# Tracked firefighting robot vehicle

## Who and why
Fire crews need eyes and a load carrier in smoke-filled halls, tunnels and plants before people go in. The remote-driven vehicle shows them the scene, samples the air for gas and brings equipment. The buyer is a regional fire service that keeps vehicles for ten years and mends them in its own workshop.

## Goals
- 30 vehicles a year
- Payload: 200 kg, besides its own sensors
- Speed: 1.5 m/s on the level
- Loaded, in short spells: 40° slopes, long stairs and a 200 mm step. It holds on the slope without power.
- Rubble 300 mm high and 600 mm wide passes between the tracks
- Two hours of level driving on one charge
- Camera at least 1.2 m above ground. It turns through 300° and looks from 25° below level to 80° above.

## Limits
- Size: 2.5 m long, 1.75 m wide and 1.6 m high, with everything that moves in any position
- Own mass: up to 1,300 kg
- Air up to 40 °C; no driving through flames
- IP65 for hull, drives and controls

## Handling and safety
- A person on either side, or the operator, can stop all motion
- A dead vehicle can be towed
- The crane has four vertical legs that hook into standard M16 eye bolts (DIN 580), payload aboard

## Service
- Running-gear wear parts are the same at every place on the vehicle
- Fuses can be changed with the payload in place

## The maker
A vehicle builder with machining, sheet-metal, welding, paint and assembly shops, and the usual suppliers of castings, forgings, extrusions, plastic and rubber mouldings, gears, electronics, and standard parts.

## Design

## What the slope asks

I take 1,000 kg for the vehicle and 200 kg for its load.

- **Slope pull:** 1,200 × 9.81 × sin 40° = 7.6 kN.
- **Lower end of the slope:** the centre of mass lies about 0.5 m up, so its line shifts 0.5 × tan 40° = 0.42 m downhill. The lower pivots stand only 0.45 m from the middle, so their tracks may carry nearly everything.
- **Nose on a kerb:** a quarter of the weight, 2.9 kN, at 0.52 m from the swing axis is 1,530 N m. With a third added for shock I design for 2,000 N m.

## Four swinging tracks, driven from inside

| Choice | Option | Verdict |
|---|---|---|
| Running gear | Two long tracks | The whole base rocks over a stair's top edge at once, and one dead drive stops a side |
| | Four short units, each free to swing | Chosen: each follows the ground |
| Motors | Across the hull, on the 345 mm sprocket axis | A 150 mm motor would hang to 270 mm; 300 mm must stay free |
| | Inside the track loops | Chosen |
| Unit support | From the hull side only | Weight (2.9 kN × 0.18 m) and a side force of 0.7 of it at 0.345 m put 1,230 N m into one plate |
| | Both ends | Chosen, for 43 mm of width outside each track |

The outer end of each pivot hangs from a long pod above the tracks. The pod is a welded box that brackets tie to the hull, and it also houses converters, terminals and stop buttons.

Sprocket and swing share one axis, so track tension doesn't change as a unit swings. The motor's leads run straight through the hull side into the fixed pivot tube, and no drive lead swings with a unit.

## From motor to track

Fifteen teeth at 72 mm pitch move the track 1,080 mm a turn, on a pitch radius of 172 mm. A 3,000 rpm motor through 36:1 gives 83 rpm, or 1.5 m/s.

| At one sprocket | N m |
|---|---|
| 40°, four tracks sharing: 7.57 kN / 4 × 0.172 m | 325 |
| 40°, lower pair alone | 651 |
| Motor, rated: 9.5 × 36 × 0.9 | 310 |
| Drive, peak | 700 |
| Brake: 20 × 36 | 720 |
| Reducer | 800 |

The slope is therefore short-time duty, and the drivers must cut back on the winding thermistors. They must also hold the motors below their 25 N m peak, which would put 810 N m on the reducer. The brake is stronger than the parking load of 1,200 kg on two tracks and weaker than the reducer.

The hub runs on two opposed 30210 taper rollers on a hollow fixed spindle, so the gears don't carry the track's radial pull. The sprocket ring has a 202 mm bore and slides off over the reducer's 200 mm flange.

## Letting a unit swing, and stopping it

Each unit turns on two 180 mm bronze bushes at the hull and a 40 mm one at its outer end, from 25° nose down to 15° nose up. A strut with 2 kN preload on a 125 mm lever centres it with 250 N m. At either end a polyurethane buffer meets a lug on the hull side: 12 kN × 0.147 m = 1,760 N m at 9 mm of squeeze. Steel blocks catch the lug at about 10 mm.

Twin wheels straddle the belt's guide horns. The nose idler's axis stands 237 mm high, above the 200 mm step. Its fork slides 50 mm and is set by an M20 screw. There is no recoil spring, so a stone in the track loads the fork directly. Fork, screw and idler axle must be worked out for that before release, or a spring added.

## Hull and energy

The belly lies at 370 mm. The side plates reach down to 205 mm near the pivots, beside the tracks.

Four 3 kW motors take 12,000 / 0.9 / 51.2 = 260 A, so the main fuse is 300 A. The battery holds 51.2 V × 200 Ah = 10.2 kWh. If the ground drags at 0.15 of the weight, level driving takes 1.77 kN × 1.5 m/s / 0.75 = 3.5 kW, or 2.9 hours for the drives alone.

The motor drivers sit on aluminium plates, which are clamped to the hull floor over thermal pads. The hull's replaceable fuses lie under a gasketed hatch ahead of the payload skid.

## Camera head

The lens stands 1,320 mm high. The head weighs about 2 kg and its centre lies some 0.12 m from the tilt axis: 2.4 N m against the worm motor's 3.5. The worms lock themselves. Pan turns on a crossed roller bearing; tilt runs on the motor shaft and a small ball bearing opposite.

## Materials and processes for 30 a year

| Pieces | Material | Process, and what it asks |
|---|---|---|
| Hull sides and floor, outer hangers | S355 | Laser, some bent; welded or bolted |
| Hull top, end plates, pods, deck | S235 | Laser, bent or rolled; welded |
| Unit frames, arms, forks | S355 | Laser; turned tubes with collars space the plates for welding |
| Rollers, idlers, heel wheels | A356 | Sand-cast with 3° draft and 5 mm fillets; 1,200 a year repay the patterns |
| Pivot tubes, spindles, axles, rotor shafts | 42CrMo4 | Turned, seats ground |
| Hubs | C45 | Turned, drilled |
| Sprockets, slide shoes | Wear steel, 450 HB | Laser; sprocket bore milled, shoe ends bent |
| Pivot bushes | Phosphor bronze | Turned |
| Skid frame | S235 box tube | Sawn, welded |
| Payload plate, mast, head | 6061-T6 | Laser, sawn, turned or milled |
| Mast and tilt caps without leads | PA12 | Powder-sintered, no tool |
| Gaskets | EPDM foam | Laser |

Bought: tracks, motors, brakes, encoders, reducers, struts, buffers, bearings, battery, a 24 V buffer pack for the computer, drivers, switchgear, cameras, radio, gas detector, computer with its moulded case, and a hand reel with 14 m of tether.

## Cables and stopping

The main circuit uses 95 mm² cable, each driver 25 mm². The rear drivers' power leads lie on a shelf along the right hull side, most signal leads on one along the left. Steel conduits guard the pods' trunks between the tracks.

The two stop buttons stand diagonally opposite and lie in series with the radio's stop output. A safety relay drops the contactor, the drivers' enable line and the head's motors, and springs close the brakes. To tow a dead vehicle, the towing vehicle feeds 24 V into a tail socket, which lifts all four brakes.

## Building and mending it

1. Weld and paint hull, pods, frames and skid.
2. Build each motor into its pivot tube; slide on the frame; add spindle, hub, reducer and sprocket.
3. Lever on the track with the fork drawn back and the outer wheels off. Fit outer wheels and outer arm, then set the tension.
4. Bolt the units to the hull; fit struts, battery, electrics and deck.
5. Mount pods, hangers, skid and mast.

A track change takes off the hanger, outer arm and five outer wheels. It is tight: the path over the sprocket takes about 2,205 of the belt's 2,232 mm.

## Check against the brief

| Target | Verdict |
|---|---|
| 200 kg payload | To be tested; 10 mm plate on a box-tube frame. The vehicle's own equipment leaves little free plate, mostly beside the mast. The buyer must say how large its load is; reel or cases may have to move |
| 1.5 m/s | Not shown: 3,000 / 36 × 1.08 / 60 = 1.5 leaves no reserve, and the 48 V motors slow as the battery falls to 44 V. The motors of item 1 must turn faster |
| 40° slope, stairs | Stairs to be tested. The slope is missed if the lower pair pulls alone: 651 of 700 N m before track losses, 767 with the drag of 0.15 (item 1 below). A tall payload could lift the upper tracks and tip the vehicle (item 3) |
| Hold on slope | Missed at 1,350 kg, where two brakes alone need 732 N m each and have 720 (item 2); at 1,200 kg they suffice, 651 against 720 N m. Grip is to be tested: it must reach tan 40° = 0.84, more than the 0.7 taken for side force, so tread and ground have to be settled with the buyer |
| 200 mm step | To be tested |
| Rubble 300 × 600 mm | Met: 367 mm under the drain plugs, over 700 mm between the sides |
| Two hours | To be tested; 2.9 calculated, but 2.9 × 1,200 / 1,400 = 2.5 if the loaded weight grows to 1,400 kg. Brakes, controls and the buffer pack's charger add up to 0.43 kW: 10.2 / (4.1 + 0.43) = 2.25, so a battery worn by over a tenth falls short and must be larger or replaced in time |
| Camera | Height met: 1,320 mm looking level, at least 1,220 mm at any tilt. The joints allow 340° and −30° to +90°; the cable loops are to be tested at both ends |
| Size | Met: 2,222 mm long with a nose level and its fork out, 1,546 wide, 1,410 high with the head tilted |
| 1,300 kg | To be weighed; estimate 1,000 kg, but the pieces may add up to 1,150, and items 1 to 3 add to that |
| 40 °C | To be tested |
| Ten years, own workshop | Not shown; the buyer must give yearly hours, from which the life of bearings, bushes, gears, tracks and battery is to be worked out |
| IP65 | To be tested; the payload's power hood and the mast column only shed rain |
| Stop; tow | Stop and brake release provided; to be tested. Towing eyes aren't in the model yet and must be added to the hull, sized for the pull |
| Lifting | To be proof-loaded; any two 700 kg eyes hold 1,400 kg, which at 1,350 kg loaded leaves only 50 kg for items 1 to 3; whatever more they add must be saved elsewhere. All four eyes stay in the hull's corner posts: the payload plate has no M16 threads, and a crane hooked to it could drop the vehicle |
| Same wear parts | Met; the welded frames come in two hands, so a whole spare unit fits two of the four places |
| Fuses | Met, though the hatch's rear bolts lie under the payload plate's edge and need an open spanner; the buffer pack's own fuse lies out of reach under its hood, so it is a self-resetting one |

At 1,350 kg loaded, two brakes alone would need 732 N m each and two drives 863 with the drag, and both fall short. A nose on a kerb would bring 13.24 kN / 4 × 0.52 m = 1,720 N m, which leaves a sixth for shock in the 2,000, not a third, so arms and stops must be worked out again. Weight is the first thing to watch. If a buffer is lost, a steel block loads its lug 70 mm out from the hull side and could bend the plate, so the buffers need regular inspection, and lug and plate must be recalculated and stiffened before release.

The model below doesn't have these changes yet, and all three hold up its release:

1. Larger motors, drivers and reducers, for 13.73 kN × (sin 40° + 0.15 × cos 40°) / 2 × 0.172 m = 895 N m at a sprocket, with the 1,400 kg that two eyes hold. The drag is a guess and needs a reserve on top. For 1.5 m/s the sprockets must also reach more than 83 rpm with the battery at 44 V.
2. Stronger brakes, still weaker than the reducers. At 1,400 kg the bare load is 13.73 kN × sin 40° / 2 × 0.172 m / 36 = 21.1 N m; the reserve has to be worked out.
3. Pivots further apart, within the 278 mm of length still free, worked out for the tallest load and proved on a tilting ramp. This costs weight and widens the gap between the tracks on stairs.

design.py (build123d, millimetres) builds the pieces and their assembly, and ends with product, the parts list, where each made piece names the folder of its shop programs. Its other words: bodies: what moves as one, the first standing still; joins: how the copies of a body hold; joints: a tree, each at 0 in the pose drawn; stops: copies that meet at the end of a range; loops: pins that close a linkage; couples: gears, screws, belts and cables; followers: pushed along until they touch; rolls: how it runs on the floor; cables: drawn only; order: each copy with the way it comes from, and how far; show: about six seconds of the product at work; along: threaded on before the wire is fixed; carries: the load of its use; yearly: how many are made in a year; spec: the ratings, loads, sizes and flows of such a product; drives: what moves each axis; tools: tool points with their payload. Part 1 of 5:

FILE: design.py
"""Four-track fire-service carrier with a reconnaissance skid. x is right, y forward, z up."""

import math

from build123d import *


# ---------------------------------------------------------------- standards

PITCH = {3: 0.5, 4: 0.7, 5: 0.8, 6: 1, 8: 1.25, 10: 1.5, 12: 1.75, 14: 2, 16: 2, 20: 2.5}  # ISO 261
FINE = 1.5  # pitch of glands, plugs and sockets, EN 60423
CLEAR = {3: 3.4, 4: 4.5, 5: 5.5, 6: 6.6, 8: 9, 10: 11, 12: 13.5, 14: 15.5, 16: 17.5, 20: 22}  # ISO 273
HEX = {6: (10, 4), 8: (13, 5.3), 10: (16, 6.4), 12: (18, 7.5), 14: (21, 8.8), 16: (24, 10), 20: (30, 12.5)}  # ISO 4017: flats, head
NUT = {6: (10, 5.2), 8: (13, 6.8), 10: (16, 8.4), 12: (18, 10.8), 20: (30, 18)}  # ISO 4032: flats, height
CAP = {3: (5.5, 2.5), 4: (7, 3), 5: (8.5, 4), 6: (10, 5), 8: (13, 6), 10: (16, 8), 12: (18, 10)}  # ISO 4762: head, key
BUTTON = {4: (7.6, 2.2, 2.5), 5: (9.5, 2.75, 3), 6: (10.5, 3.3, 4)}  # ISO 7380: head, height, key
BALL = {"6205": (25, 52, 15), "6004": (20, 42, 12), "688": (8, 16, 5)}  # ISO 15, all with two rubber seals: bore, outside, width
TAPER_BORE, TAPER_D, TAPER_T, TAPER_CONE, TAPER_CUP = 50, 90, 21.75, 20, 17  # 30210, ISO 355
SHOULDER = {8: (6, 11, 13, 5.5), 12: (10, 16, 18, 9), 16: (12, 18, 24, 11)}  # ISO 7379: thread, its length, head, its height
GLAND_H, SOCKET_IN, PLUG_L, LONG_PLUG_L = {12: 22, 20: 28, 32: 32}, 12, 54, 100
TNC = (11.1, 0.907)  # coupling thread 7/16-28 UNEF
SINK = {6: 13.5, 8: 18}  # countersinks for ISO 10642
CLINCH = {3: (4.2, 6.3, 1.5), 4: (5.4, 7.9, 2), 6: (8.7, 11, 4)}  # self-clinching nuts: hole, body, height
PORT_D = 20.5  # for M20 glands and sockets with a locknut
CABLE_HOLE = 11  # for a push-in cable bush
SHAFT_GRIP, RING_GRIP, CUP_GRIP = 0.01, 0.01, 0.06  # interference of the ring that turns: inner rings, outer rings and taper cups
RING_PLAY = 0.02  # an outer ring that stands still slides in its seat
NIPPLE = (8, 1, 5.5)  # grease nipple DIN 71412 A: thread, pitch, its length
WELD_BUSH = {6: (12, 16, 4), 8: (16, 25, 2)}  # tapped bushes for box tube: hole, collar, its height
PILOT = 2.3  # for 2.9 tapping screws
WELD_GAP, SEAM = 0.3, 0.1  # round a welded-in bar, and along a corner seam
EDGE_BREAK = 0.3  # filed at the bench on the cut edges of plates that are too large to tumble

# ---------------------------------------------------------------- axes

TRACK_X = 580  # middle of a track
PIVOT_Y, PIVOT_Z = 450, 345  # swing and sprocket axis; the front pair mirrors the rear
SWING = [-25, 15]  # nose down, to clear the head of a stair, and nose up
RATIO = 36
MAST_Y = 540
PAN, PAN_LIMIT, TILT_RANGE = 10, 170, [-30, 90]

# ---------------------------------------------------------------- hull

HULL_X, HULL_Y, SIDE_T = 392, 712, 10  # inside of the hull sides, their half length
HULL_OUT = HULL_X + SIDE_T
BELLY, FLOOR_T, HULL_TOP, HULL_T, SIDE_TOP = 370, 5, 560, 4, 572
SIDE_EDGE = [(HULL_Y, SIDE_TOP), (645, 490, 40), (622, 290, 40), (560, 205, 60), (305, 205, 80), (210, 250, 80), (120, 360, 60)]
BOW = [(HULL_X, 545), (355, 705, 6), (0, 765, 1800), (-355, 705, 6), (-HULL_X, 545)]  # the end plate from above
RAIL_W, RAIL_H, RAIL_WALL, RAIL_IN = 30, 25, 2.5, 4
BOSS_W, BOSS_D, BOSS_LEG, BOSS_H = 40, 38, 20, 45  # corner posts, stout enough to seat a DIN 580 M16 eye
BOSS_AT = (388, HULL_Y - BOSS_W / 2)  # an eye turns clear of the pod's corner
BOSS_SQUARE, BOSS_TAP = RAIL_H + 5, 30
LEDGE_POST, LEDGE_CAP = (60, 22, SIDE_TOP - HULL_TOP), (40, 20, 12)
HATCH_X, HATCH_Y = 315, 470
COAMING, CROSSMEMBER_W, TUBE_WALL = 40, 60, 4
GASKET_T, GASKET_SQUEEZED = 6, WELD_BUSH[6][2]  # the deck seats on the collars of its bushes
DECK_T, DECK_LIP = 5, 8
DECK_Z = HULL_TOP + COAMING + GASKET_SQUEEZED
DECK_TOP = DECK_Z + DECK_T
COAMING_X, CROSSMEMBER_Y = HATCH_X + COAMING / 2, HATCH_Y + CROSSMEMBER_W / 2
COAMING_SCREWS, CROSSMEMBER_SCREWS = (-345, -115, 115, 345), (-280, 0, 280)
DECK_SCREWS = [(s * COAMING_X, y) for s in (-1, 1) for y in COAMING_SCREWS] + [(x, s * CROSSMEMBER_Y) for s in (-1, 1) for x in CROSSMEMBER_SCREWS]
DECK_GLAND = (34, -130)
CONDUIT_D, CONDUIT_WALL, CONDUIT_R, CONDUIT_Z = 22, 2, 55, 470  # guards a pod's trunk between the tracks
BEARER_X, BEARER_W, BEARER_T = 280, 40, 15
SHELF, SHELF_TOP, TIE_SPAN, TIES_Y = (76, 440, 3), 500, 58, (-200, 0, 200)
SHELF_EDGE = HULL_X - SHELF[0]
BEARER_TOP = BELLY + FLOOR_T + BEARER_T

# Fittings on the hull's top; all but the sensor plug stand at the front or behind the rear ledge
ISOLATOR_AT, CHARGE_AT, SENSOR_PLUG_AT = (-228, 600), (-148, 600), (0, -600)
SERVICE_AT, RELEASE_AT = (-100, -635), (100, -635)  # the right one takes the lead that lifts a dead robot's brakes
CAMERAS_AT, BREATHERS_AT = [(-310, 625), (310, 625)], [(-340, 565), (340, 565)]
CAMERA_H, CAMERA_DIP = 120, 25  # the driving cameras look over the ledge at the noses of the tracks
DRAINS_AT, HEAT_SENSORS_AT = [(0, -600), (0, 600)], [(-190, -590), (190, -590)]
PANEL_CUTOUT, PANEL_SCREW, BASE_T = 54, 28, 6

# All the hull's fuses lie on a tray under a sealed hatch, ahead of deck and skid
FUSE_HATCH, FUSE_HATCH_AT, FUSE_RIM_W, FUSE_SEAT_W = (374, 134), (82, 607), 14, 8
FUSE_LID_SCREWS = [(x, s * (FUSE_HATCH[1] - FUSE_RIM_W) / 2) for s in (-1, 1) for x in (-165, -55, 55, 165)]
FUSE_TRAY, FUSE_TRAY_T, FUSE_TRAY_TOP = (364, 96), 5, 500

# ---------------------------------------------------------------- electrics in the hull

BATTERY = (596, 450, 190)
BED_T, STRAP_T, STRAP_W, STRAP_BOLT, STRAP_END = 3, 5, 30, 260, 278
BATTERY_Z = BEARER_TOP + BED_T
BED_WINDOW = (230, 400)
POLE_X, POLE_Z, OUTLET_Z = 88, 127, 112
CHARGE_X, CHARGE_Z = 14, 154
COOLER_Y, COOLER, COOLER_T, COOLER_BOLT = 375, (610, 180), 10, 70
THERMAL_PAD_T = 1  # the cooling plates are clamped to the floor, which gives the drivers' heat to the outside air
GEAR_Z = BELLY + FLOOR_T + THERMAL_PAD_T + COOLER_T
MAIN_D, BRANCH_D, CHARGE_D = 18, 10, 12  # over the insulation of 95, 25 and 35 mm2 silicone cable
DRIVER, DRIVER_X, DRIVER_SCREWS = (140, 130, 55), 190, (110, 150)
DRIVER_PHASES, DRIVER_SOCKETS = [(20, 22), (0, 22), (-20, 22)], [(45, 22), (-45, 22), (0, 8)]  # y, z on its outer side
DRIVER_STUDS, DRIVER_BUS, STUB = [(-35, 25), (-35, -25)], (30, 0), 12
CONTACTOR_AT, RESISTOR_AT, PRECHARGE_AT, CONTACTOR_SCREW, RESISTOR_SCREW = (24, 0), (-45, -38), (-45, 2), 40, 22
FUSE_AT, BRANCH_AT, BLADES_AT, FUSE_SCREW, BRANCH_SCREW = (-88, -18), (75, -18), (45, 27), 68, 78  # on the fuse tray
FUSE_BOX, BRANCH_BOX, BLADE_BOX, FUSE_ENTRY_Z = (116, 44, 40), (142, 44, 40), (116, 28, 36), 20
FUSE_POLE, BRANCH_FEED, BRANCH_WAYS = 40, -56, {3: -26, 4: 0, 2: 26, 1: 52}
BRAKE_RELAY, FRONT_BRAKE_RELAY_AT, REAR_BRAKE_RELAY_AT = (32, 28, 36), (24, -72), (62, 52)
BUS_LUGS, LUG_T, LUG_OFF, LUG_H = (-48, -24, 0, 24, 48), 3, 19, 20
BUS_AT, BUS, BUS_POST, INSULATOR_H = (POLE_X + LUG_OFF, 0), (22, 170, 10), 72, 30
CONTACTOR_POLE, ISOLATOR_POLE = (14, 72), (13, -16, -40)
TRAY, TRAY_T, TRAY_MOUNTS, MOUNT_H = (220, 170, 40), 2.5, (176, 130), 20
TRAY_Z = GEAR_Z + MOUNT_H
BOARD_T, STANDOFF_H = 1.6, 10
CONTROLLER, CONTROLLER_AT, CONTROLLER_HOLES = (160, 100), (0, -32), (150, 90)
CONTROLLER_PLUGS = {"left pod": (-50, 39), "relay": (-24, 39), "battery": (0, 39), "payload": (25.5, 39), "right pod": (52, 39), "fuses": (10.5, 22),
                    "driver 1": (-48, -42), "driver 3": (-24, -42), "service": (0, -42), "driver 4": (24, -42), "driver 2": (48, -42),
                    "sensors": (73, 0), "camera 1": (-72, 26), "camera 2": (-72, 12), "coils": (-72, -14)}
RELAY, RELAY_AT, RELAY_SCREW = (96, 40, 45), (-18, 52), 55

# ---------------------------------------------------------------- pods; drawn as the left one, the right is turned end for end

POD_IN, POD_OUT, POD_Y, POD_Z, POD_TOP = 410, 705, 660, 600, 850
POD_W, POD_X = POD_OUT - POD_IN, (POD_IN + POD_OUT) / 2
POD_NOSE = [(POD_Y, POD_Z), (POD_Y, 748, 118), (514, POD_TOP, 348)]
SKIN_T, POD_WALL, POD_FLOOR = 2.5, 3, 3
LID, LID_T, RIM_T, RIM_W = (220, 710), 3, 12, 24
SEAT_W, SEAT_T = 15, RIM_T - GASKET_SQUEEZED  # the gasket lies on this ledge inside the rim, and the lid seats on the rim
LID_Z = POD_TOP + RIM_T
LID_SCREWS = [(s * (LID[0] - RIM_W) / 2, y) for s in (-1, 1) for y in (-300, -100, 100, 300)]
STOP_AT, STOP_DEPTH, STOP_HOLE = (-540, -382), 47, 22.3  # IEC 60947-5-1 panel hole
PAD, PAD_T, PAD_PITCH = (230, 44), 12, 90
STAY, STAY_Z, STAY_BOLT_Z = (240, 145), 520, 642
BRACKET_Y, BRACKET_W, BRACKET_L, BRACKET_H, BRACKET_T = 155, 60, 285, 130, 8
BRACKET_BOLTS, BRACKET_BOLT_Y = (POD_IN + 40, POD_OUT - 40), 8
POD_RIB, POD_RIB_T, POD_RIB_BOLT = 50, 6, 28  # an angle from wall to wall over each bracket
NOSE_SCREWS = [(x, POD_Z + 9) for x in (-100, 0, 100)]
POD_GLAND_X, CONDUIT_TOP = 500, POD_Z + 15
CONVERTER, CONVERTER_AT, CONVERTER_SCREWS = (130, 92, 40), (28, 771), (75, 72)  # y, z on the inner wall
CLIPS_AT, CLIP_OFF = [(-176, 834), (-40, 834), (96, 834)], 14
STRIP_POLES, STRIP_PITCH = 14, 8  # the right pod takes eleven: nine cores of its trunk, and two between button and radio
STRIP, STRIP_AT, STRIP_SCREW = (STRIP_POLES * STRIP_PITCH + 12, 34, 28), (215, 785), 30
RADIO, RADIO_AT, RADIO_SCREW = (128, 90, 40), (-8, -125), 45
HANGER_X, HANGER_T, HANGER_TOP, HANGER_BOLT_Z = 752, 8, 675, 652
HANGER_LINE = [(POD_OUT, HANGER_TOP), (POD_OUT, 600, 10), (HANGER_X, 566, 10), (HANGER_X, PIVOT_Z - 62)]
HANGER_HALF, HANGER_WAIST = 170, 525
HANGER_SCREWS = [(-140, 545), (140, 545)]

# ---------------------------------------------------------------- track unit: a toward its nose, b up, u outward, from the pivot

TRACK_W, TRACK_PITCH, TRACK_LINKS, CARCASS, TREAD = 300, 72, 31, 14, 24
TREAD_RIB, BAR_R, BAR_SINK, HORN_H, HORN_IN, HORN_OUT = 62, 12, 6, 26, 13, 57
TEETH, SPROCKET_R, SPROCKET_T = 15, 165, 20
SPROCKET_BORE, SPROCKET_PCD = 202, 228  # it unbolts from outside and slides off over the shut reducer
GROUND = CARCASS + TREAD - PIVOT_Z  # inside of the lower run
ROLLER_R, IDLER_R, HEEL_R = 65, 80, 100
IDLER = (520, -108)
ROLLERS = [(378, -220), (233, GROUND + ROLLER_R), (88, GROUND + ROLLER_R)]
HEEL = (-177, GROUND + HEEL_R)
LOOP = [((0, 0), SPROCKET_R), (HEEL, HEEL_R), (ROLLERS[1], ROLLER_R), (ROLLERS[0], ROLLER_R), (IDLER, IDLER_R)]
WHEEL_IN, WHEEL_HUB, WHEEL_OUT, WHEEL_BORE = 70, 90, 116, 20
WHEEL_RIM, WHEEL_WEB, WHEEL_BOSS, WHEEL_DRAFT, WHEEL_FILLET = 8, 10, 42, 3, 5
TUBE_D, TUBE_HALF, AXLE_D, AXLE_HALF = 63, 68, 30, 110
SEAT_U, AXLE_SEAT, AXLE_FLOAT = 43, BALL["6205"][0] + SHAFT_GRIP, 0.2  # the float keeps the nuts' load out of the balls
AXLE_SHOULDER = SEAT_U + AXLE_FLOAT
SLEEVE_D, WHEEL_SEAL_U = 35, 60  # for a shaft seal 35 x 52 x 7, ISO 6194
FRAME_IN, FRAME_T, FRAME_NOSE, FRAME_TOP, FRAME_KEEL = 20, 8, 432, -82, -254
FRAME_OUT = FRAME_IN + FRAME_T
FRAME_CHIN = [(396, -229), (FRAME_NOSE, -156, 20)]  # swept back, so that the horns pass it when a kerb pushes the track's ramp in
MUD_HOLES, MUD_HOLE_D = [(-95, -207), (162, -172)], 56
TUBE_COLLAR = 67  # its turned shoulders space the frame's plates and the fork's cheeks while they are welded
SHOE_T, SHOE_SOLE = 6, GROUND + HORN_H + 4  # the shoe carries the horns over a stair's nose between heel and roller
SHOE_LINE = [(-155, SHOE_SOLE + 15), (-115, SHOE_SOLE, 30), (15, SHOE_SOLE, 30), (55, SHOE_SOLE + 15)]
BARS, BAR_D, BAR_TAP = [(235, -125), (-18, -215)], 40, 28
ARM_T, INNER_ARM_U, OUTER_ARM_U = 12, -98, 154
FIXING_D, ARM_FIXINGS = 6.6, [(-18, -80), (70, -35), (-20, -150)]  # these holes hold a blank while it is bored
DAMPER_HULL, DAMPER_UNIT, DAMPER_U = (70, -118), (368, -85), -138  # its lever is 125 at rest and 74 with the nose down
DAMPER_L, DAMPER_D, DAMPER_ROD, DAMPER_BARREL, EYE_D, EYE_W = math.dist(DAMPER_HULL, DAMPER_UNIT), 42, 18, 175, 34, 19.6
DAMPER_STROKE = 52
PIN_D, PIN_L, POST_D, POST_L, POST_SPIGOT, POST_TAP = 16, 20, 32, 30, 22, 22
STOP_ANGLE, STOP_R, STOP_U, STOP_D, STOP_H = 220, 147, -146, 50, 30  # two buffers on the unit meet a lug on the hull side
STOP_LUG, STOP_LUG_R, STOP_SEAT_T = (55, 76, 20), 121, 12
STOP_BLOCK = (40, 20, 15)  # steel blocks catch the lug once a buffer has given a third of its height
STOP_FOOT = STOP_LUG[2] / 2 + STOP_H  # from the middle of the lug to a buffer's seat, as they meet
TRUNNION_D, TRUNNION_FLANGE, TRUNNION_PCD, TRUNNION_BUSH = 40, 90, 68, 48
SLIDE = [-38, 12]  # travel of the tension fork
GUIDES, GUIDE_B, GUIDE_D = (410, 330), -128, 12  # the guide screws stand below the strut, so that a socket passes it
CHEEK_TOP, CHEEK_LOW, CHEEK_GAP = 36, -42, 0.15  # the guide screws close the gap and clamp the fork to the frame
FORK_SHIM = (110, 36, 1)  # picked from 0.5 to 1.5 thick to suit frame and fork as welded; the faces that it lies between stay bare
CHEEK_IN = FRAME_OUT + FORK_SHIM[2] + CHEEK_GAP
CHEEK_U = CHEEK_IN + FRAME_T / 2
BLOCK_T, BRIDGE_A, LUG_A, JACK_B, JACK_L = 20, 357, 267, -46, 120

# ---------------------------------------------------------------- track drive, along u

FLANGE_U, FLANGE_T, FLANGE_D, FLANGE_PCD = HULL_OUT - TRACK_X, 30, 230, 200
FLANGE_TAP, DOWEL_IN = 18, 12  # blind, so that the thrust face stays whole
FLANGE_GROOVE = (164, 172, 2.3)  # for an O-ring 165 x 3, ISO 3601
DRY_BOLTS, BOLT_RECESS = (45, 90, 135), (20.5, 1.6)  # the bolts whose heads lie inside the hull, each in an O-ring 16 x 2
DOWELS, DOWEL_D, DOWEL_L = (202.5, 337.5), 10, 20  # a round dowel places the flange, and a diamond pin clocks it
DIAMOND_D, DIAMOND = 9.9, (7, 16)  # its head, and the diagonals of its four flats: the holes' distance may be 0.16 off either way
JOURNAL_D, BUSH_D, RING_D, BUSH_L, BUSH_FLANGE, END_PLAY = 180, 190, 210, 30, 4, 0.25
JOURNAL, THRUST_D = JOURNAL_D - 0.25, 200  # ground; an O-ring 200 x 5 round each thrust flange keeps the mud out
TUBE_END, SPIGOT_L, SPINDLE_FLANGE, SPINDLE_PCD = -46, 6, 14, 165
RING_U = (FLANGE_U + FLANGE_T + BUSH_FLANGE + END_PLAY, TUBE_END - BUSH_FLANGE - END_PLAY)
NIPPLE_U = -108  # between the ring's two bushes
NIPPLE_WELL, GREASE_WAY = (26, 2), 20  # in the trunnion: the well and its floor, and how far below it the grease comes out
WEB_U = (-113, -97)
STATOR_D, STATOR_BORE, STATOR_U, STACK, WINDING, ROTOR_BORE = 150, 116, -87, 25, 7.5, 98
BRAKE_D, BRAKE_L, BRAKE_PCD, BRAKE_HUB = 128, 48.4, 112, 20
RELEASES = [(-45, 0), (45, 0)]  # the brake's release screws, behind plugs: for the workshop only, with the robot on blocks
ENCODER_U, ENCODER_D, ENCODER_H, ENCODER_SCREW = WEB_U[0] - BRAKE_L, 44, 13, 27
LEAD_R, LEAD_ANGLES, LEAD_SLOT = 68, (80, 90, 100, 70), (68, 28, 61)  # three phases and the Hall lead
SHAFT_U, COLLAR_U, SUN_U, SUN_BORE = (-174, 14), (-95, -92), -16, 16
SHAFT_SHOULDER, WAVE_T = TUBE_END - SPIGOT_L, 0.8
BRAKE_KEY_U, SUN_KEY_U, CARRIER_KEY_U = -124, -1, 72
CONE_U, SPINDLE_END, CARRIER_SEAT, CARRIER_U, SPINDLE_BORE = (-20, 36), 94, 45, 50, 25
TAB_T, TAB_W, TAB_TIP = 1.25, 6, 22.5  # tab washer MB10, DIN 5406
TAB_SLOT, TAB_SLOT_U = (7, 26, 22), 45  # in the spindle's thread: width, length and floor
ROTOR_SEAT, CARRIER_FIT, CONE_SEAT, SEAL_LAND = BALL["6004"][0] + SHAFT_GRIP, 25.05, TAPER_BORE - 0.02, 70  # ground
HUB_U, HUB_D, HUB_FLANGE, HUB_FACE, HUB_SPIGOT = (-31, 46), 116, 200, 36, 110
HUB_RIM, HUB_RIM_T, HUB_NECK, HUB_NECK_U = 248, 12, 154, (-2, 20)
REDUCER_D, REDUCER_PCD, REDUCER_FLANGE, REDUCER_END = 160, 180, 10, 138

# ---------------------------------------------------------------- payload skid

SKID_X, SKID_Y, SKID_W, SKID_H = 345, (-435, 530), 40, 50
SKID_CROSS = (SKID_Y[0] + SKID_W / 2, 50, SKID_Y[1] - SKID_W / 2)
SKID_LUGS, SKID_LUG_T, SKID_BOLT_Z, SHIM_T = (-370, 465), 8, SKID_H / 2, 1.6  # the shims are picked to suit the weldments
SKID_LUG_X = SKID_X + WELD_BUSH[8][2] + SHIM_T
SKID_GUIDE, SKID_GUIDE_Y, SKID_STOP = (120, 42), -470, (-500, 30)  # cheeks that lead the skid in from the tail; y and z of their stop bolts
MOUNT_X, SPACER_D, SPACER_H = 200, 30, 20
PLATE_X, PLATE_Y, PLATE_T = 365, (-440, 560), 10
PLATE_Z = DECK_TOP + SKID_H + WELD_BUSH[8][2] + SPACER_H
PLATE_TOP = PLATE_Z + PLATE_T
PLATE_GRID = [(x, y) for x in (-300, -200, -100) for y in (350, 450)] + [(x, y) for x in (100, 200, 300) for y in (-350, 350, 450)]
EARTH_AT = (-225, -310)
HOOD_T, HOOD_R, CASE_WALL, CRADLE_T = 2, 18, 3, 3
CASE_Z = PLATE_TOP + 2 * CRADLE_T + 1  # lower edge of the cases
COMPUTER_CASE, COMPUTER_AT, COMPUTER_CRADLE = (232, 470, 348), (-164, -5), 70
POWER_CASE, POWER_AT, POWER_CRADLE = (212, 300, 298), (163, -140), 42
CRADLE_EAR, CRADLE_BOLT_Z, CRADLE_BOLT_IN = 92, 70, 22
COMPUTER, COMPUTER_FEET, CRADLE_FEET = (180, 320, 300), (110, 350), (110, 400)
POWER_PACK, POWER_FEET = (150, 190, 230), (110, 220)
CASE_LID, CASE_SEAM, RIB_T, RIB_H = 36, 1, 8, 8
SHELL_T, SHELL_R, COMPUTER_Z = 4, 20, 20  # the computer case is a moulded, gasketed one that stands on its hinge side
COMPUTER_X = SHELL_T + GASKET_SQUEEZED + (COMPUTER[0] - COMPUTER_CASE[0]) / 2  # its finned side seals against a window in the lid
FIN, FINS, FIN_PITCH, FIN_Z = (2.5, 172, 40), 21, 12, 203
FIN_WINDOW, FIN_FRAME_W = (252, 182), 20
FIN_SCREWS = [(i * (FIN_WINDOW[0] + FIN_FRAME_W) / 2, j * (FIN_WINDOW[1] + FIN_FRAME_W) / 2) for i in (-1, 0, 1) for j in (-1, 0, 1) if i or j]
CAMERA_CONVERTER, CAMERA_CONVERTER_AT, CAMERA_CONVERTER_SCREW = (74, 40, 25), (-10, 250), 28  # x, z inside the case's back
RIB_BARS, BUMPER, GRIP = (80, 283, 323), (62, 22, 12), (22, 54)
RIBS = (CASE_LID - RIB_T, CASE_LID + CASE_SEAM, COMPUTER_CASE[0] - 14)  # from the case's left face
LATCH, LATCH_IN, LATCH_Z, LATCH_SEAM = (118, 62, 16), 4, 180, 56
FRONT_PORTS, BACK_PORTS = [(-16, 114), (42, 116)], [(40, 114), (-20, 114)]  # x, z on the computer case
SIDE_PORTS = [(DECK_GLAND[1] - COMPUTER_AT[1], 160), (105, 230)]  # y, z
COAX_PORTS, COAX_HOLE, COAX_PLUG_L = [(60, 245), (60, 205)], 12.5, 34  # TNC, IEC 61169-17
POWER_PORT = (-115, 272)
VENT, VENT_Z, VENT_SCREWS = (184, 222), 152, (170, 208)
HOOD_SCREWS = [(-96, 270), (96, 270)]
PROBE_D, PROBE_L, PROBE_AT, PROBE_OFF, PROBE_SCREW = 42, 180, (-205, 254), 34, 30
PROBE_BANDS, PROBE_BAND_W = (-32, -18), 6
DETECTOR_AT, DETECTOR_SCREW = (-100, -312), 20
REEL_X, REEL_Y, REEL_H, REEL_D, DRUM_D, REEL_T = (192, 356), 170, 141, 270, 220, 3
REEL_FOOT, REEL_SCREWS, REEL_WELL, REEL_SOCKET = (66, 250), (36, 150), (160, 44), (-39, 140, 40)
TETHER_D, TETHER_TURNS, TETHER_PLUG_D = 18, 5, 38

# ---------------------------------------------------------------- mast, from the pan axis

COLUMN, COLUMN_Y, FOOT, FOOT_T, FOOT_BOLTS, COLUMN_PORT_Z = 80, -60, 150, 10, 120, CASE_Z + BACK_PORTS[1][1]
PLATFORM_X, PLATFORM_Y, PLATFORM_T, PLATFORM_TOP = (-92, 160), (-110, 125), 8, 1028
PAN_BOX, PAN_WALL, PAN_Y = (80, 100), 6, (-54, 125)
PAN_TOP = PLATFORM_TOP + PAN_BOX[1]
PAN_SCREWS, PAN_PORT_Y, PAN_GLANDS = [(x, y) for x in (-22, 22) for y in (10, 90)], -30, [(-10, -10), (15, 4)]
PAN_REGISTER, PAN_RELIEF, PAN_RECESS, ACCESS_D = 1, 1.5, 3.5, 36  # depths for the bearing's two rings and for the motor's screws
AERIAL_AT, PUCK_AT = (-78, -92), (140, -88)
SLEW_D, SLEW_BORE, SLEW_H, SLEW_PCD = 70, 20, 12, (28, 57)  # crossed roller bearing
NECK_D, NECK_H, DISC_H, DISC_D = 36, 9, 8, 74
SLEW_Z = PAN_TOP - PAN_REGISTER
PAN_STOP_R, PAN_STOP_ANGLE, PAN_PIN, PAN_PIN_IN = 49, 120, (4, 28), 12  # a pin in the turntable meets a post at either end of the pan
TILT_BOX, TILT_WALL, TILT_Y = (65, 55), 4, (-31, 106)
TILT_Z = SLEW_Z + SLEW_H + NECK_H + DISC_H + TILT_BOX[1] / 2
SERVO_SCREWS, SERVO_SHAFT, SERVO_OUT, SERVO_H, SERVO_END = (26, 30), 8, 26, 30, 92
CROSS_PIN, CROSS_PIN_Z, SERVO_SPIGOT = 3, 21, 1  # spring pins ISO 8752 carry the torque; a motor's spigot centres it in the seal's bore
TILT_GLAND, SERVO_SEAL = (-8, 0), 14
YOKE_X, YOKE_T, YOKE_W, YOKE_Z, YOKE_NECK, YOKE_TOP, YOKE_SCREW = 36, 8, 36, (43, 55), 44, 86, 10
YOKE_HUB, TILT_PIN_X = (28, 20), TILT_BOX[0] / 2 - TILT_WALL + CROSS_PIN_Z
HEAD, HEAD_WALL, HEAD_R, HEAD_Y, HEAD_SCREW = (90, 100), 3, 18, (-50, 130), 11
HEAD_GLAND, HEAD_BREATHER, HEAD_SEAT, IDLE_POCKET = (14, 18), (-16, 16), 66, 7
WINDOW_D, WINDOW_OPEN, WINDOW_SUNK = 56, 48, 4
PAN_MOUTH, TILT_MOUTH, HEAD_MOUTH = (71, 91, 6), (60, 50, 6), (86, 96, 16)  # width, height and corner of the rebate that a cap seats in
CAP_T, CAP_PLAY, CAP_LEAD_IN, CAP_SCREW_IN = 12, 0.1, 0.8, 4
CAP_CORD, CAP_GROOVE, CAP_RING_IN = 2.5, (3.4, 1.9), 8.5  # a ring behind the screws seals each cap, squeezed by a fifth
TILT_RIB, TILT_RIBS_AT = (4, 22, 1.5), [(-6, 0), (6, 0)]
THERMAL_AT, THERMAL_D, THERMAL_SCREWS = (-62, 80), 48, (67, 78)
MAST_BOARD, MAST_BOARD_HOLES, MAST_BOARD_OFF = (62, 80), (52, 70), 4
MAST_PLUGS = {"feed": (0, -28), "pan": (-15, -16), "tilt": (15, -16)}

RED, BLACK, GREY, PALE = "#d9141e paint", "#18191b paint", "#33363a paint", "#d5d6dc plastic"
X, Y, Z = Vector(1, 0, 0), Vector(0, 1, 0), Vector(0, 0, 1)
UP = (Align.CENTER, Align.CENTER, Align.MIN)
DOWN = (Align.CENTER, Align.CENTER, Align.MAX)
FIN_ROOT = Plane((COMPUTER_X - COMPUTER[0] / 2, 0, FIN_Z - COMPUTER_Z), -Y, -X)  # on the computer
TETHER_PARK = Plane((REEL_T + REEL_WELL[1] / 2, 22, REEL_H + 102), X, -Y).location  # on the drum, a dummy socket for the tether's free plug


# ---------------------------------------------------------------- sketch and feature helpers


def outline(corners):
    """A face from corners (x, y), or (x, y, radius) where the corner is rounded."""
    ends = []
    for before, corner, after in zip(corners[-1:] + corners[:-1], corners, corners[1:] + corners[:1]):
        at, radius = Vector(*corner[:2]), sum(corner[2:])
        back, on = (Vector(*before[:2]) - at).normalized(), (Vector(*after[:2]) - at).normalized()
        if radius:
            half = math.acos(back.dot(on)) / 2
            run = radius / math.tan(half)
            ends.append((at + back * run, at + (back + on).normalized() * (radius / math.sin(half) - radius), at + on * run))
        else:
            ends.append((at,))
    edges = [Edge.make_line(a[-1], b[0]) for a, b in zip(ends, ends[1:] + ends[:1])]
    face = Face(Wire(edges + [Edge.make_three_point_arc(*arc) for arc in ends if len(arc) == 3]))
    return face if face.normal_at().Z > 0 else -face


def beside(line, t, by):
    """Corners that lie `by` to the left of a bent sheet's line. The sheet, t thick, lies on that side; the line gives inside radii."""
    ways = [(Vector(*b[:2]) - Vector(*a[:2])).normalized() for a, b in zip(line, line[1:])]
    corners = []
    for corner, came, goes in zip(line, ways[:1] + ways, ways + ways[-1:]):
        at = Vector(*corner[:2]) + Z.cross(came + goes) * (by / (1 + came.dot(goes)))
        corners.append((at.X, at.Y, *(r + (t - by if came.cross(goes).Z > 0 else by) for r in corner[2:])))
    return corners


def bent(line, t):
    """The section of a bent sheet."""
    return outline(beside(line, t, 0) + beside(line, t, t)[::-1])


def mirrored(corners):
    return corners + [(-x, *rest) for x, *rest in corners[::-1]]


def polar(radius, degrees):
    return radius * math.cos(math.radians(degrees)), radius * math.sin(math.radians(degrees))


def circle_of(count, diameter, start=0):
    return [polar(diameter / 2, start + 360 * k / count) for k in range(count)]


def corners_of(size, middle=(0, 0)):
    return [(middle[0] + i * size[0] / 2, middle[1] + j * size[1] / 2) for i in (-1, 1) for j in (-1, 1)]


def pair(dx, dy, middle=(0, 0)):
    return [(middle[0] + s * dx, middle[1] + s * dy) for s in (-1, 1)]


def belt(circles, grow=0):
    """The arcs and straights of a belt round circles (middle, radius), which are listed anticlockwise."""
    leave = []
    for (a, ra), (b, rb) in zip(circles, circles[1:] + circles[:1]):
        leave.append(math.degrees(math.atan2(b[1] - a[1], b[0] - a[0]) - math.acos((ra - rb) / math.dist(a, b))))
    arcs = []
    for (middle, radius), start, end in zip(circles, leave[-1:] + leave[:-1], leave):
        arcs.append(Edge.make_three_point_arc(*(Vector(middle) + polar(radius + grow, start + (end - start) % 360 * f) for f in (0, 0.5, 1))))
    return [edge for arc, following in zip(arcs, arcs[1:] + arcs[:1]) for edge in (arc, Edge.make_line(arc @ 1, following @ 0))]


def turn(profile, mode=Mode.ADD):
    """Revolves corners (diameter, z) about z; a third number chamfers that corner."""
    corners = []
    for before, corner, after in zip(profile[-1:] + profile[:-1], profile, profile[1:] + profile[:1]):
        at = Vector(corner[0] / 2, corner[1])
        points = [at + (Vector(d / 2, z) - at).normalized() * corner[2] for d, z, *_ in (before, after)] if corner[2:] else [at]
        corners += [(p.X, p.Y) for p in points]
    revolve(Plane.XZ * outline(corners), Axis.Z, mode=mode)


def drill(d, points, plane=Plane.XY, depth=None):
    """Holes through the piece, or down from the plane to a depth."""
    with Locations(plane), Locations(*points):
        if depth:
            Cylinder(d / 2, depth, align=DOWN, mode=Mode.SUBTRACT)
        else:
            Cylinder(d / 2, 4000, mode=Mode.SUBTRACT)


def drill_blind(d, points, plane, depth):
    drill(d, points, plane, depth)
    with Locations(plane.offset(-depth)), Locations(*points):
        Cone(0, d / 2, 0.3 * d, align=DOWN, mode=Mode.SUBTRACT)


def tap(m, points, plane, depth):
    """Blind tapped holes down from the plane, with the tap drill's run-on."""
    drill(m, points, plane, depth)
    drill_blind(round(m - PITCH[m] + 0.01, 1), points, plane, depth + 3 * PITCH[m])


def studs(d, height, points, plane=Plane.XY):
    with Locations(plane), Locations(*points):
        Cylinder(d / 2, height, align=UP)


def block(size, radius=0, at=(0, 0, 0), mode=Mode.ADD):
    """A block that stands on `at`, with rounded upright edges."""
    w, d = size[0] / 2, size[1] / 2
    extrude(Pos(at) * outline([(w, -d, radius), (w, d, radius), (-w, d, radius), (-w, -d, radius)]), size[2], dir=Z, mode=mode)


def hexagon(flats, low, high, mode=Mode.ADD):
    extrude(Pos(0, 0, low) * outline(circle_of(6, flats / math.cos(math.pi / 6))), high - low, dir=Z, mode=mode)


def box_tube(size, wall, low, high, radius=None, plane=Plane.XY):
    """A rectangular tube along the plane's normal."""
    radius = radius or 1.5 * wall
    with BuildSketch(plane.offset(low), mode=Mode.PRIVATE) as section:
        RectangleRounded(*size, radius)
        RectangleRounded(size[0] - 2 * wall, size[1] - 2 * wall, radius - wall, mode=Mode.SUBTRACT)
    extrude(section.sketch, high - low)


def keyseat(width, length, floor, z, side=1):
    """A DIN 6885 keyseat in a shaft along z, open toward +y or -y."""
    with BuildSketch(Plane((0, side * floor, z), Z, Y * side), mode=Mode.PRIVATE) as seat:
        SlotOverall(length, width)
    extrude(seat.sketch, width, mode=Mode.SUBTRACT)


def keyway(width, reach, low, high, side=1):
    """A DIN 6885 keyway in a hub."""
    block((width, reach, high - low), at=(0, side * reach / 2, low), mode=Mode.SUBTRACT)


def break_edges(faces, size):
    """Chamfers the rim of the faces. With no size the piece stays as it is cut."""
    edges = [edge for face in faces for edge in face.edges()]
    if size:
        chamfer([edge for edge in edges if edges.count(edge) == 1], size)


def both_sides(sheet, t):
    """All faces of a bent sheet but the cut ones."""
    return [face for face in sheet.faces() if not any(math.isclose(edge.length, t, abs_tol=0.001) for edge in face.edges())]


def convex_side(sheet, t):
    return [face for face in both_sides(sheet, t) if face.normal_at().dot(face.center() - sheet.center()) > 0]


def facing(way, at=(0, 0, 0)):
    """An upright plane that looks along a level direction; its y is up."""
    return Plane(at, Z.cross(way), way)


def level(z):
    return Plane.XY.offset(z)


# ---------------------------------------------------------------- hull


def inside_lid(by, t, lid=LID):
    return lid[0] - 2 * by, lid[1] - 2 * by, t


def tub_plan():
    half = beside(BOW, HULL_T, HULL_T + SEAM)
    half = [(HULL_X, half[0][1] - 2), *half, (-HULL_X, half[0][1] - 2)]
    return outline(half + [(-x, -y, *r) for x, y, *r in half])


def make_hull_side(edge=EDGE_BREAK):
    with BuildPart() as side:
        with BuildSketch():
            add(outline(mirrored(SIDE_EDGE)))
            with Locations(*pair(PIVOT_Y, 0, (0, PIVOT_Z + LEAD_SLOT[2]))):
                SlotOverall(*LEAD_SLOT[:2], mode=Mode.SUBTRACT)
        extrude(amount=SIDE_T)
        break_edges(side.faces().filter_by(Axis.Z), edge)
        for end in (-1, 1):
            pivot = Plane((end * PIVOT_Y, PIVOT_Z, 0))
            drill(CLEAR[14], circle_of(8, FLANGE_PCD), pivot)
            drill(DOWEL_D, [polar(FLANGE_PCD / 2, a) for a in DOWELS], pivot)
            drill(POST_SPIGOT + WELD_GAP, [(end * DAMPER_HULL[0], DAMPER_HULL[1])], pivot)
            drill(16, RELEASES, pivot)
        drill(CONDUIT_D + WELD_GAP, [(0, CONDUIT_Z)])
    return side.part


def cooler_studs():
    return [p for at in pair(0, COOLER_Y) for p in corners_of((2 * BEARER_X, 2 * COOLER_BOLT), at)]


def make_hull_floor(edge=EDGE_BREAK):
    with BuildPart() as floor:
        extrude(tub_plan(), FLOOR_T)
        break_edges(floor.faces().filter_by(Axis.Z), edge)
        drill(16, DRAINS_AT)
        drill(8 + WELD_GAP, cooler_studs())
    return floor.part


def make_hull_top(edge=EDGE_BREAK):
    with BuildPart() as top:
        with BuildSketch():
            add(tub_plan())
            RectangleRounded(2 * HATCH_X, 2 * HATCH_Y, 4, mode=Mode.SUBTRACT)
        extrude(amount=HULL_T)
        block(inside_lid(FUSE_RIM_W + FUSE_SEAT_W, HULL_T, FUSE_HATCH), 6, (*FUSE_HATCH_AT, 0), Mode.SUBTRACT)
        break_edges(top.faces().filter_by(Axis.Z), edge)
        drill(PANEL_CUTOUT, [ISOLATOR_AT, CHARGE_AT])
        drill(4, [p for at in (ISOLATOR_AT, CHARGE_AT, *CAMERAS_AT) for p in pair(PANEL_SCREW, PANEL_SCREW, at)])
        drill(20, [SERVICE_AT, RELEASE_AT, SENSOR_PLUG_AT])
        drill(12, BREATHERS_AT + HEAT_SENSORS_AT)
        drill(18, CAMERAS_AT)
    return top.part


def make_fuse_hatch_rim():
    with BuildPart() as rim:
        block((*FUSE_HATCH, RIM_T), 16)
        block(inside_lid(FUSE_RIM_W, RIM_T, FUSE_HATCH), 10, mode=Mode.SUBTRACT)
        drill(6, FUSE_LID_SCREWS)
    return rim.part


def fuse_hatch_frame(t):
    with BuildPart() as frame:
        block(inside_lid(FUSE_RIM_W + WELD_GAP, t, FUSE_HATCH), 10)
        block(inside_lid(FUSE_RIM_W + FUSE_SEAT_W, t, FUSE_HATCH), 6, mode=Mode.SUBTRACT)
    return frame.part


def make_fuse_hatch_seat():
    return fuse_hatch_frame(SEAT_T)


def make_fuse_hatch_gasket():
    return fuse_hatch_frame(GASKET_T)


def make_fuse_hatch_lid():
    with BuildPart() as lid:
        block((*FUSE_HATCH, LID_T), 16)
        drill(CLEAR[6], FUSE_LID_SCREWS)
    return lid.part


def fuse_screws():
    return pair(FUSE_SCREW, 0, FUSE_AT) + pair(BRANCH_SCREW, 0, BRANCH_AT) + pair(FUSE_SCREW, 0, BLADES_AT)


def make_fuse_tray():
    half, high = FUSE_TRAY[0] / 2, HULL_TOP - HULL_T - FUSE_TRAY_TOP + FUSE_TRAY_T
    with BuildPart() as tray:
        extrude(Plane.XZ * bent(mirrored([(-half, high), (-half, 0, 6)]), FUSE_TRAY_T), FUSE_TRAY[1] / 2, both=True)
        drill(5, fuse_screws())
    return tray.part


def make_end_plate(edge=EDGE_BREAK):
    with BuildPart() as plate:
        extrude(bent(BOW, HULL_T), HULL_TOP - BELLY)
        break_edges(convex_side(plate.part, HULL_T), edge)
    return plate.part


def make_ledge():
    with BuildPart() as ledge:
        box_tube((RAIL_W, RAIL_H), RAIL_WALL, BOSS_W / 2 - BOSS_AT[0], BOSS_AT[0] - BOSS_W / 2)
        drill(CLEAR[4], [(0, LEDGE_POST[0])], facing(-Y, (0, -RAIL_H / 2, 0)), RAIL_WALL)  # weld vent
    return ledge.part


def make_ledge_post():
    with BuildPart() as post:
        block(LEDGE_POST, 3)
    return post.part


def make_ledge_cap():
    with BuildPart() as cap:
        block(LEDGE_CAP, 8)
    return cap.part


def make_side_rail():
    with BuildPart() as rail:
        box_tube((RAIL_W, RAIL_H), RAIL_WALL, BOSS_W / 2 - BOSS_AT[1], BOSS_AT[1] - BOSS_W / 2)
        drill(CLEAR[4], [(0, 0)], facing(-Y, (0, -RAIL_H / 2, 0)), RAIL_WALL)  # weld vent
    return rail.part


def make_crossmember():
    with BuildPart() as member:
        box_tube((CROSSMEMBER_W, COAMING), TUBE_WALL, -HATCH_X - COAMING, HATCH_X + COAMING)
        drill(WELD_BUSH[6][0], [(0, x) for x in CROSSMEMBER_SCREWS], facing(Y, (0, COAMING / 2, 0)), TUBE_WALL)
    return member.part


def make_coaming():
    with BuildPart() as coaming:
        box_tube((COAMING, COAMING), TUBE_WALL, -HATCH_Y, HATCH_Y)
        drill(WELD_BUSH[6][0], [(0, y) for y in COAMING_SCREWS], facing(Y, (0, COAMING / 2, 0)), TUBE_WALL)
    return coaming.part


def weld_bush(m):
    hole, collar, high = WELD_BUSH[m]
    with BuildPart() as bush:
        turn([(m, -12), (hole - WELD_GAP, -12, 0.5), (hole - WELD_GAP, 0), (collar, 0), (collar, high), (m, high)])
    return bush.part


def make_deck_bush():
    return weld_bush(6)


def make_skid_bush():
    return weld_bush(8)


def make_cable_shelf():
    """Its x runs from the free edge to the hull side."""
    with BuildPart() as shelf:
        block(SHELF, 4, (SHELF[0] / 2, 0, -SHELF[2]))
        for y in TIES_Y:
            block((6, 10, SHELF[2]), 1, (TIE_SPAN + 3, y, -SHELF[2]), Mode.SUBTRACT)
    return shelf.part


def make_bearer():
    with BuildPart() as bearer:
        block((BEARER_W, 2 * STRAP_END, BEARER_T))
        drill(10, pair(0, STRAP_BOLT))
    return bearer.part


def make_lifting_boss():
    """Its slot straddles the hull side's top edge, and ledge and side rail butt against it."""
    with BuildPart() as boss:
        block((BOSS_W, BOSS_W, BOSS_LEG + BOSS_SQUARE), at=(0, 0, -BOSS_LEG))
        studs(BOSS_D, BOSS_H, [(0, 0)])
        block((SIDE_T + WELD_GAP, BOSS_W, BOSS_LEG), at=(HULL_X + SIDE_T / 2 - BOSS_AT[0], 0, -BOSS_LEG), mode=Mode.SUBTRACT)
        tap(16, [(0, 0)], level(BOSS_H), BOSS_TAP)
    return boss.part


def make_stop_lug():
    """Its x runs from the pivot and its y outward, as a stop seat's do."""
    foot, length, t = STOP_LUG
    tip = FLANGE_U + length
    with BuildPart() as lug:
        edge = [(STOP_LUG_R, FLANGE_U), (STOP_LUG_R + foot, FLANGE_U), (STOP_LUG_R + foot, STOP_U - 8, 10), (STOP_LUG_R + STOP_BLOCK[0], tip, 3), (STOP_LUG_R, tip, 3)]
        extrude(outline(edge), t / 2, both=True)
    return lug.part


def make_conduit():
    with BuildPart() as conduit:
        with BuildLine(Plane.XZ) as route:
            FilletPolyline((HULL_X, CONDUIT_Z), (POD_GLAND_X, CONDUIT_Z), (POD_GLAND_X, CONDUIT_TOP), radius=CONDUIT_R)
        with BuildSketch(facing(X, (HULL_X, 0, CONDUIT_Z))):
            Circle(CONDUIT_D / 2)
            Circle(CONDUIT_D / 2 - CONDUIT_WALL, mode=Mode.SUBTRACT)
        sweep(path=route.line)
    return conduit.part


def make_hull_damper_post():
    with BuildPart() as post:
        turn([(PIN_D, -SIDE_T), (POST_SPIGOT, -SIDE_T, 0.5), (POST_SPIGOT, 0), (POST_D, 0), (POST_D, POST_L, 1), (PIN_D, POST_L)])
    return post.part


def make_damper_post():
    with BuildPart() as post:
        turn([(0, -8), (POST_SPIGOT, -8, 1), (POST_SPIGOT, 0), (POST_D, 0), (POST_D, POST_L, 1), (0, POST_L)])
        tap(12, [(0, 0)], level(POST_L), POST_TAP)
    return post.part


def make_pod_stay():
    with BuildPart() as stay:
        block((*STAY, POD_IN - HULL_OUT), 20, (0, STAY_Z + STAY[1] / 2, 0))
        block((STAY[0] - 110, STAY[1], POD_IN - HULL_OUT), 20, (0, POD_Z + 20 + STAY[1] / 2, 0), Mode.SUBTRACT)
        drill(CLEAR[12], pair(PAD_PITCH, 0, (0, STAY_BOLT_Z)))
    return stay.part


def make_pod_bracket():
    half = BRACKET_W / 2
    with BuildPart() as bracket:
        extrude(Plane.YZ * bent([(half, 0), (-half, 0, 12), (-half, -BRACKET_H)], BRACKET_T), BRACKET_L)
        taper = outline([(40, -BRACKET_H), (BRACKET_L, -BRACKET_H), (BRACKET_L, -45)])
        extrude(Plane.XZ * taper, BRACKET_W, both=True, mode=Mode.SUBTRACT)
        drill(CLEAR[10], [(x - HULL_OUT, BRACKET_BOLT_Y) for x in BRACKET_BOLTS])
    return bracket.part


def make_deck_gasket():
    with BuildPart() as gasket:
        block((2 * (HATCH_X + COAMING - 4), 2 * (HATCH_Y + CROSSMEMBER_W - 6), GASKET_T), 8)
        block((2 * HATCH_X + 8, 2 * HATCH_Y + 12, GASKET_T), 8, mode=Mode.SUBTRACT)
        drill(WELD_BUSH[6][1] + 3, DECK_SCREWS)
    return gasket.part

def make_deck(edge=EDGE_BREAK):
    with BuildPart() as deck:
        block((2 * (HATCH_X + COAMING + DECK_LIP), 2 * (HATCH_Y + CROSSMEMBER_W + DECK_LIP), DECK_T), 10)
        break_edges(deck.faces().filter_by(Axis.Z), edge)
        with Locations(level(DECK_T)), Locations(*DECK_SCREWS):
            CounterSinkHole(CLEAR[6] / 2, SINK[6] / 2, counter_sink_angle=90)
        drill(20, [DECK_GLAND])
    return deck.part


def make_skid_lug():
    with BuildPart() as lug:
        extrude(outline(mirrored([(30, 0), (16, SKID_BOLT_Z + 18, 8)])), SKID_LUG_T)
        drill(CLEAR[8], [(0, SKID_BOLT_Z)])
    return lug.part


def make_skid_guide():
    length, high = SKID_GUIDE
    with BuildPart() as guide:
        extrude(outline(mirrored([(length / 2, 0), (length / 2, high, 10)])), SKID_LUG_T / 2, both=True)
        drill(CLEAR[8], [(SKID_STOP[0] - SKID_GUIDE_Y, SKID_STOP[1])])
    return guide.part


def make_battery_tray():
    half = BATTERY[0] / 2 + 4 + BED_T
    with BuildPart() as tray:
        extrude(Plane.XZ * bent(mirrored([(-half, 30), (-half, 0, 4)]), BED_T), STRAP_END, both=True)
        drill(CLEAR[10], corners_of((2 * BEARER_X, 2 * STRAP_BOLT)))
        for at in pair((BED_WINDOW[0] + BEARER_W) / 2, 0):
            block((*BED_WINDOW, BED_T), 20, (*at, 0), Mode.SUBTRACT)
    return tray.part


def make_battery_strap():
    half, high = BATTERY[1] / 2 + 1, BATTERY[2] + GASKET_SQUEEZED
    with BuildPart() as strap:
        extrude(Plane.YZ * bent(mirrored([(-STRAP_END, 0), (-half, 0, 6), (-half, high, 6)]), STRAP_T), STRAP_W / 2, both=True)
        drill(CLEAR[10], pair(0, STRAP_BOLT))
    return strap.part


def make_strap_pad():
    with BuildPart() as pad:
        block((STRAP_W, BATTERY[1] - 40, GASKET_T), 4)
    return pad.part


def cooling_plate():
    block((*COOLER, COOLER_T), 8)
    drill(CLEAR[8], corners_of((2 * BEARER_X, 2 * COOLER_BOLT)))
    drill(6, [p for at in pair(DRIVER_X, 0) for p in corners_of(DRIVER_SCREWS, at)])


def gear_screws():
    across = [p for at in (RESISTOR_AT, PRECHARGE_AT) for p in pair(RESISTOR_SCREW, 0, at)]
    return pair(0, CONTACTOR_SCREW, CONTACTOR_AT) + across


def make_front_cooling_plate():
    with BuildPart() as plate:
        cooling_plate()
        drill(4, pair(RESISTOR_SCREW, 0, FRONT_BRAKE_RELAY_AT))
        drill(5, gear_screws())
        drill(6, pair(0, BUS_POST, BUS_AT))
    return plate.part


def make_rear_cooling_plate():
    with BuildPart() as plate:
        cooling_plate()
        drill(6, corners_of(TRAY_MOUNTS))
    return plate.part


def make_bus_bar():
    with BuildPart() as bar:
        block(BUS, 3)
        drill(CLEAR[6], pair(0, BUS_POST))
        drill(8, [(0, y) for y in BUS_LUGS])
    return bar.part


def relay_screws():
    return pair(RELAY_SCREW, 0, RELAY_AT) + pair(0, RESISTOR_SCREW, REAR_BRAKE_RELAY_AT)


def make_control_tray():
    with BuildPart() as tray:
        extrude(Plane.XZ * bent(mirrored([(-TRAY[0] / 2, TRAY[2]), (-TRAY[0] / 2, 0, 3)]), TRAY_T), TRAY[1] / 2, both=True)
        drill(CLEAR[6], corners_of(TRAY_MOUNTS))
        drill(CLINCH[3][0], corners_of(CONTROLLER_HOLES, CONTROLLER_AT))
        drill(CLINCH[4][0], relay_screws())
    return tray.part


def make_controller_board():
    with BuildPart() as board:
        block((*CONTROLLER, BOARD_T))
        drill(3.2, corners_of(CONTROLLER_HOLES))
    return board.part


# ---------------------------------------------------------------- pods and outer hangers


def pod_wall(edge):
    plate = extrude(outline(beside(mirrored(POD_NOSE), SKIN_T, SKIN_T + SEAM)), POD_WALL)
    break_edges(plate.faces().filter_by(Axis.Z), edge)


def make_pod_inner_wall(edge=EDGE_BREAK):
    with BuildPart() as wall:
        pod_wall(edge)
        drill(CLEAR[12], pair(PAD_PITCH, 0, (0, STAY_BOLT_Z)))
        drill(CLEAR[5], corners_of(CONVERTER_SCREWS, CONVERTER_AT) + CLIPS_AT + pair(STRIP_SCREW, 0, STRIP_AT))
    return wall.part


def make_pod_outer_wall(edge=EDGE_BREAK):
    with BuildPart() as wall:
        pod_wall(edge)
        drill(CLEAR[12], [(end * PIVOT_Y + k * PAD_PITCH, HANGER_BOLT_Z) for end in (-1, 1) for k in (-1, 0, 1)])
    return wall.part


def pod_floor_bolts():
    return [(-x, end * BRACKET_Y - BRACKET_BOLT_Y) for x in BRACKET_BOLTS for end in (-1, 1)]


def make_pod_floor():
    with BuildPart() as floor:
        block((POD_W - 2 * POD_WALL, 2 * (POD_Y - SKIN_T - SEAM), POD_FLOOR))
        drill(CLEAR[10], pod_floor_bolts(), Plane((POD_X, 0, 0)))
        drill(32.5, [(POD_X - POD_GLAND_X, 0)])  # for an M32 gland
    return floor.part


def make_pod_rib():
    leg, t = POD_RIB, POD_RIB_T
    with BuildPart() as rib:
        extrude(outline([(0, 0), (leg, 0), (leg, t), (t, t), (t, leg), (0, leg)]), POD_W / 2 - POD_WALL, both=True)
        drill(CLEAR[10], [(POD_RIB_BOLT, x - POD_X) for x in BRACKET_BOLTS], Plane.XZ)
    return rib.part


def make_pod_skin(edge=EDGE_BREAK):
    with BuildPart() as skin:
        extrude(Plane.YZ * bent(mirrored(POD_NOSE), SKIN_T), POD_W / 2, both=True)
        break_edges(convex_side(skin.part, SKIN_T), edge)
        block(inside_lid(RIM_W + SEAT_W, SKIN_T), 10, (0, 0, POD_TOP - SKIN_T), Mode.SUBTRACT)
        drill(STOP_HOLE, [(STOP_AT[0] + POD_X, STOP_AT[1])])
        drill(4, NOSE_SCREWS, Plane.XZ)
    return skin.part


def make_tapped_pad():
    with BuildPart() as pad:
        block((*PAD, PAD_T), 6)
        drill(12, [(k * PAD_PITCH, 0) for k in (-1, 0, 1)])
    return pad.part


def make_hatch_rim():
    with BuildPart() as rim:
        block((*LID, RIM_T), 16)
        block(inside_lid(RIM_W, RIM_T), 10, mode=Mode.SUBTRACT)
        drill(10, LID_SCREWS)
    return rim.part


def hatch_frame(t):
    with BuildPart() as frame:
        block(inside_lid(RIM_W + WELD_GAP, t), 10)
        block(inside_lid(RIM_W + SEAT_W, t), 10, mode=Mode.SUBTRACT)
    return frame.part


def make_gasket_seat():
    return hatch_frame(SEAT_T)


def make_lid_gasket():
    return hatch_frame(GASKET_T)


def make_pod_lid(edge=EDGE_BREAK):
    with BuildPart() as lid:
        block((*LID, LID_T), 16)
        break_edges(lid.faces().filter_by(Axis.Z), edge)
        drill(CLEAR[10], LID_SCREWS)
    return lid.part


def make_radio_lid(edge=EDGE_BREAK):
    with BuildPart() as lid:
        add(make_pod_lid(edge))
        drill(CLEAR[5], pair(RADIO_SCREW, 0, RADIO_AT))
        drill(18, [RADIO_AT])
    return lid.part


def make_outer_hanger(edge=EDGE_BREAK):
    low = HANGER_LINE[-1][1]
    corners = [(PAD_PITCH + 30, HANGER_TOP, 10), (HANGER_HALF, 640, 10), (HANGER_HALF, HANGER_WAIST, 20), (52, low, 40)]
    with BuildPart() as hanger:
        extrude(Plane.XZ * bent(HANGER_LINE, HANGER_T), HANGER_HALF, both=True)
        extrude(Plane.YZ * outline(mirrored(corners)), 2 * HANGER_X, mode=Mode.INTERSECT)
        break_edges(both_sides(hanger.part, HANGER_T), edge)
        drill(CLEAR[12], [(k * PAD_PITCH, HANGER_BOLT_Z) for k in (-1, 0, 1)], Plane.YZ)
        pivot = facing(X, (HANGER_X, 0, PIVOT_Z))
        drill(TRUNNION_D + 1, [(0, 0)], pivot)  # the trunnion finds the bush before its screws are tightened
        drill(8, circle_of(6, TRUNNION_PCD, 30), pivot)
        drill(CLEAR[10], HANGER_SCREWS, Plane.YZ)
    return hanger.part


def make_hanger_gusset():
    top, knee, edge, _ = [Vector(*c[:2]) for c in beside(HANGER_LINE, HANGER_T, HANGER_T)]
    slope = (edge - knee).normalized()
    toe = edge - slope * 10
    corners = [top - Y * 5, knee + Y * 8, knee + slope * 8, toe, toe + Z.cross(slope) * 6, top + Vector(6, -5)]
    with BuildPart() as gusset:
        extrude(outline([(c.X, c.Y) for c in corners]), HANGER_T / 2, both=True)
    return gusset.part
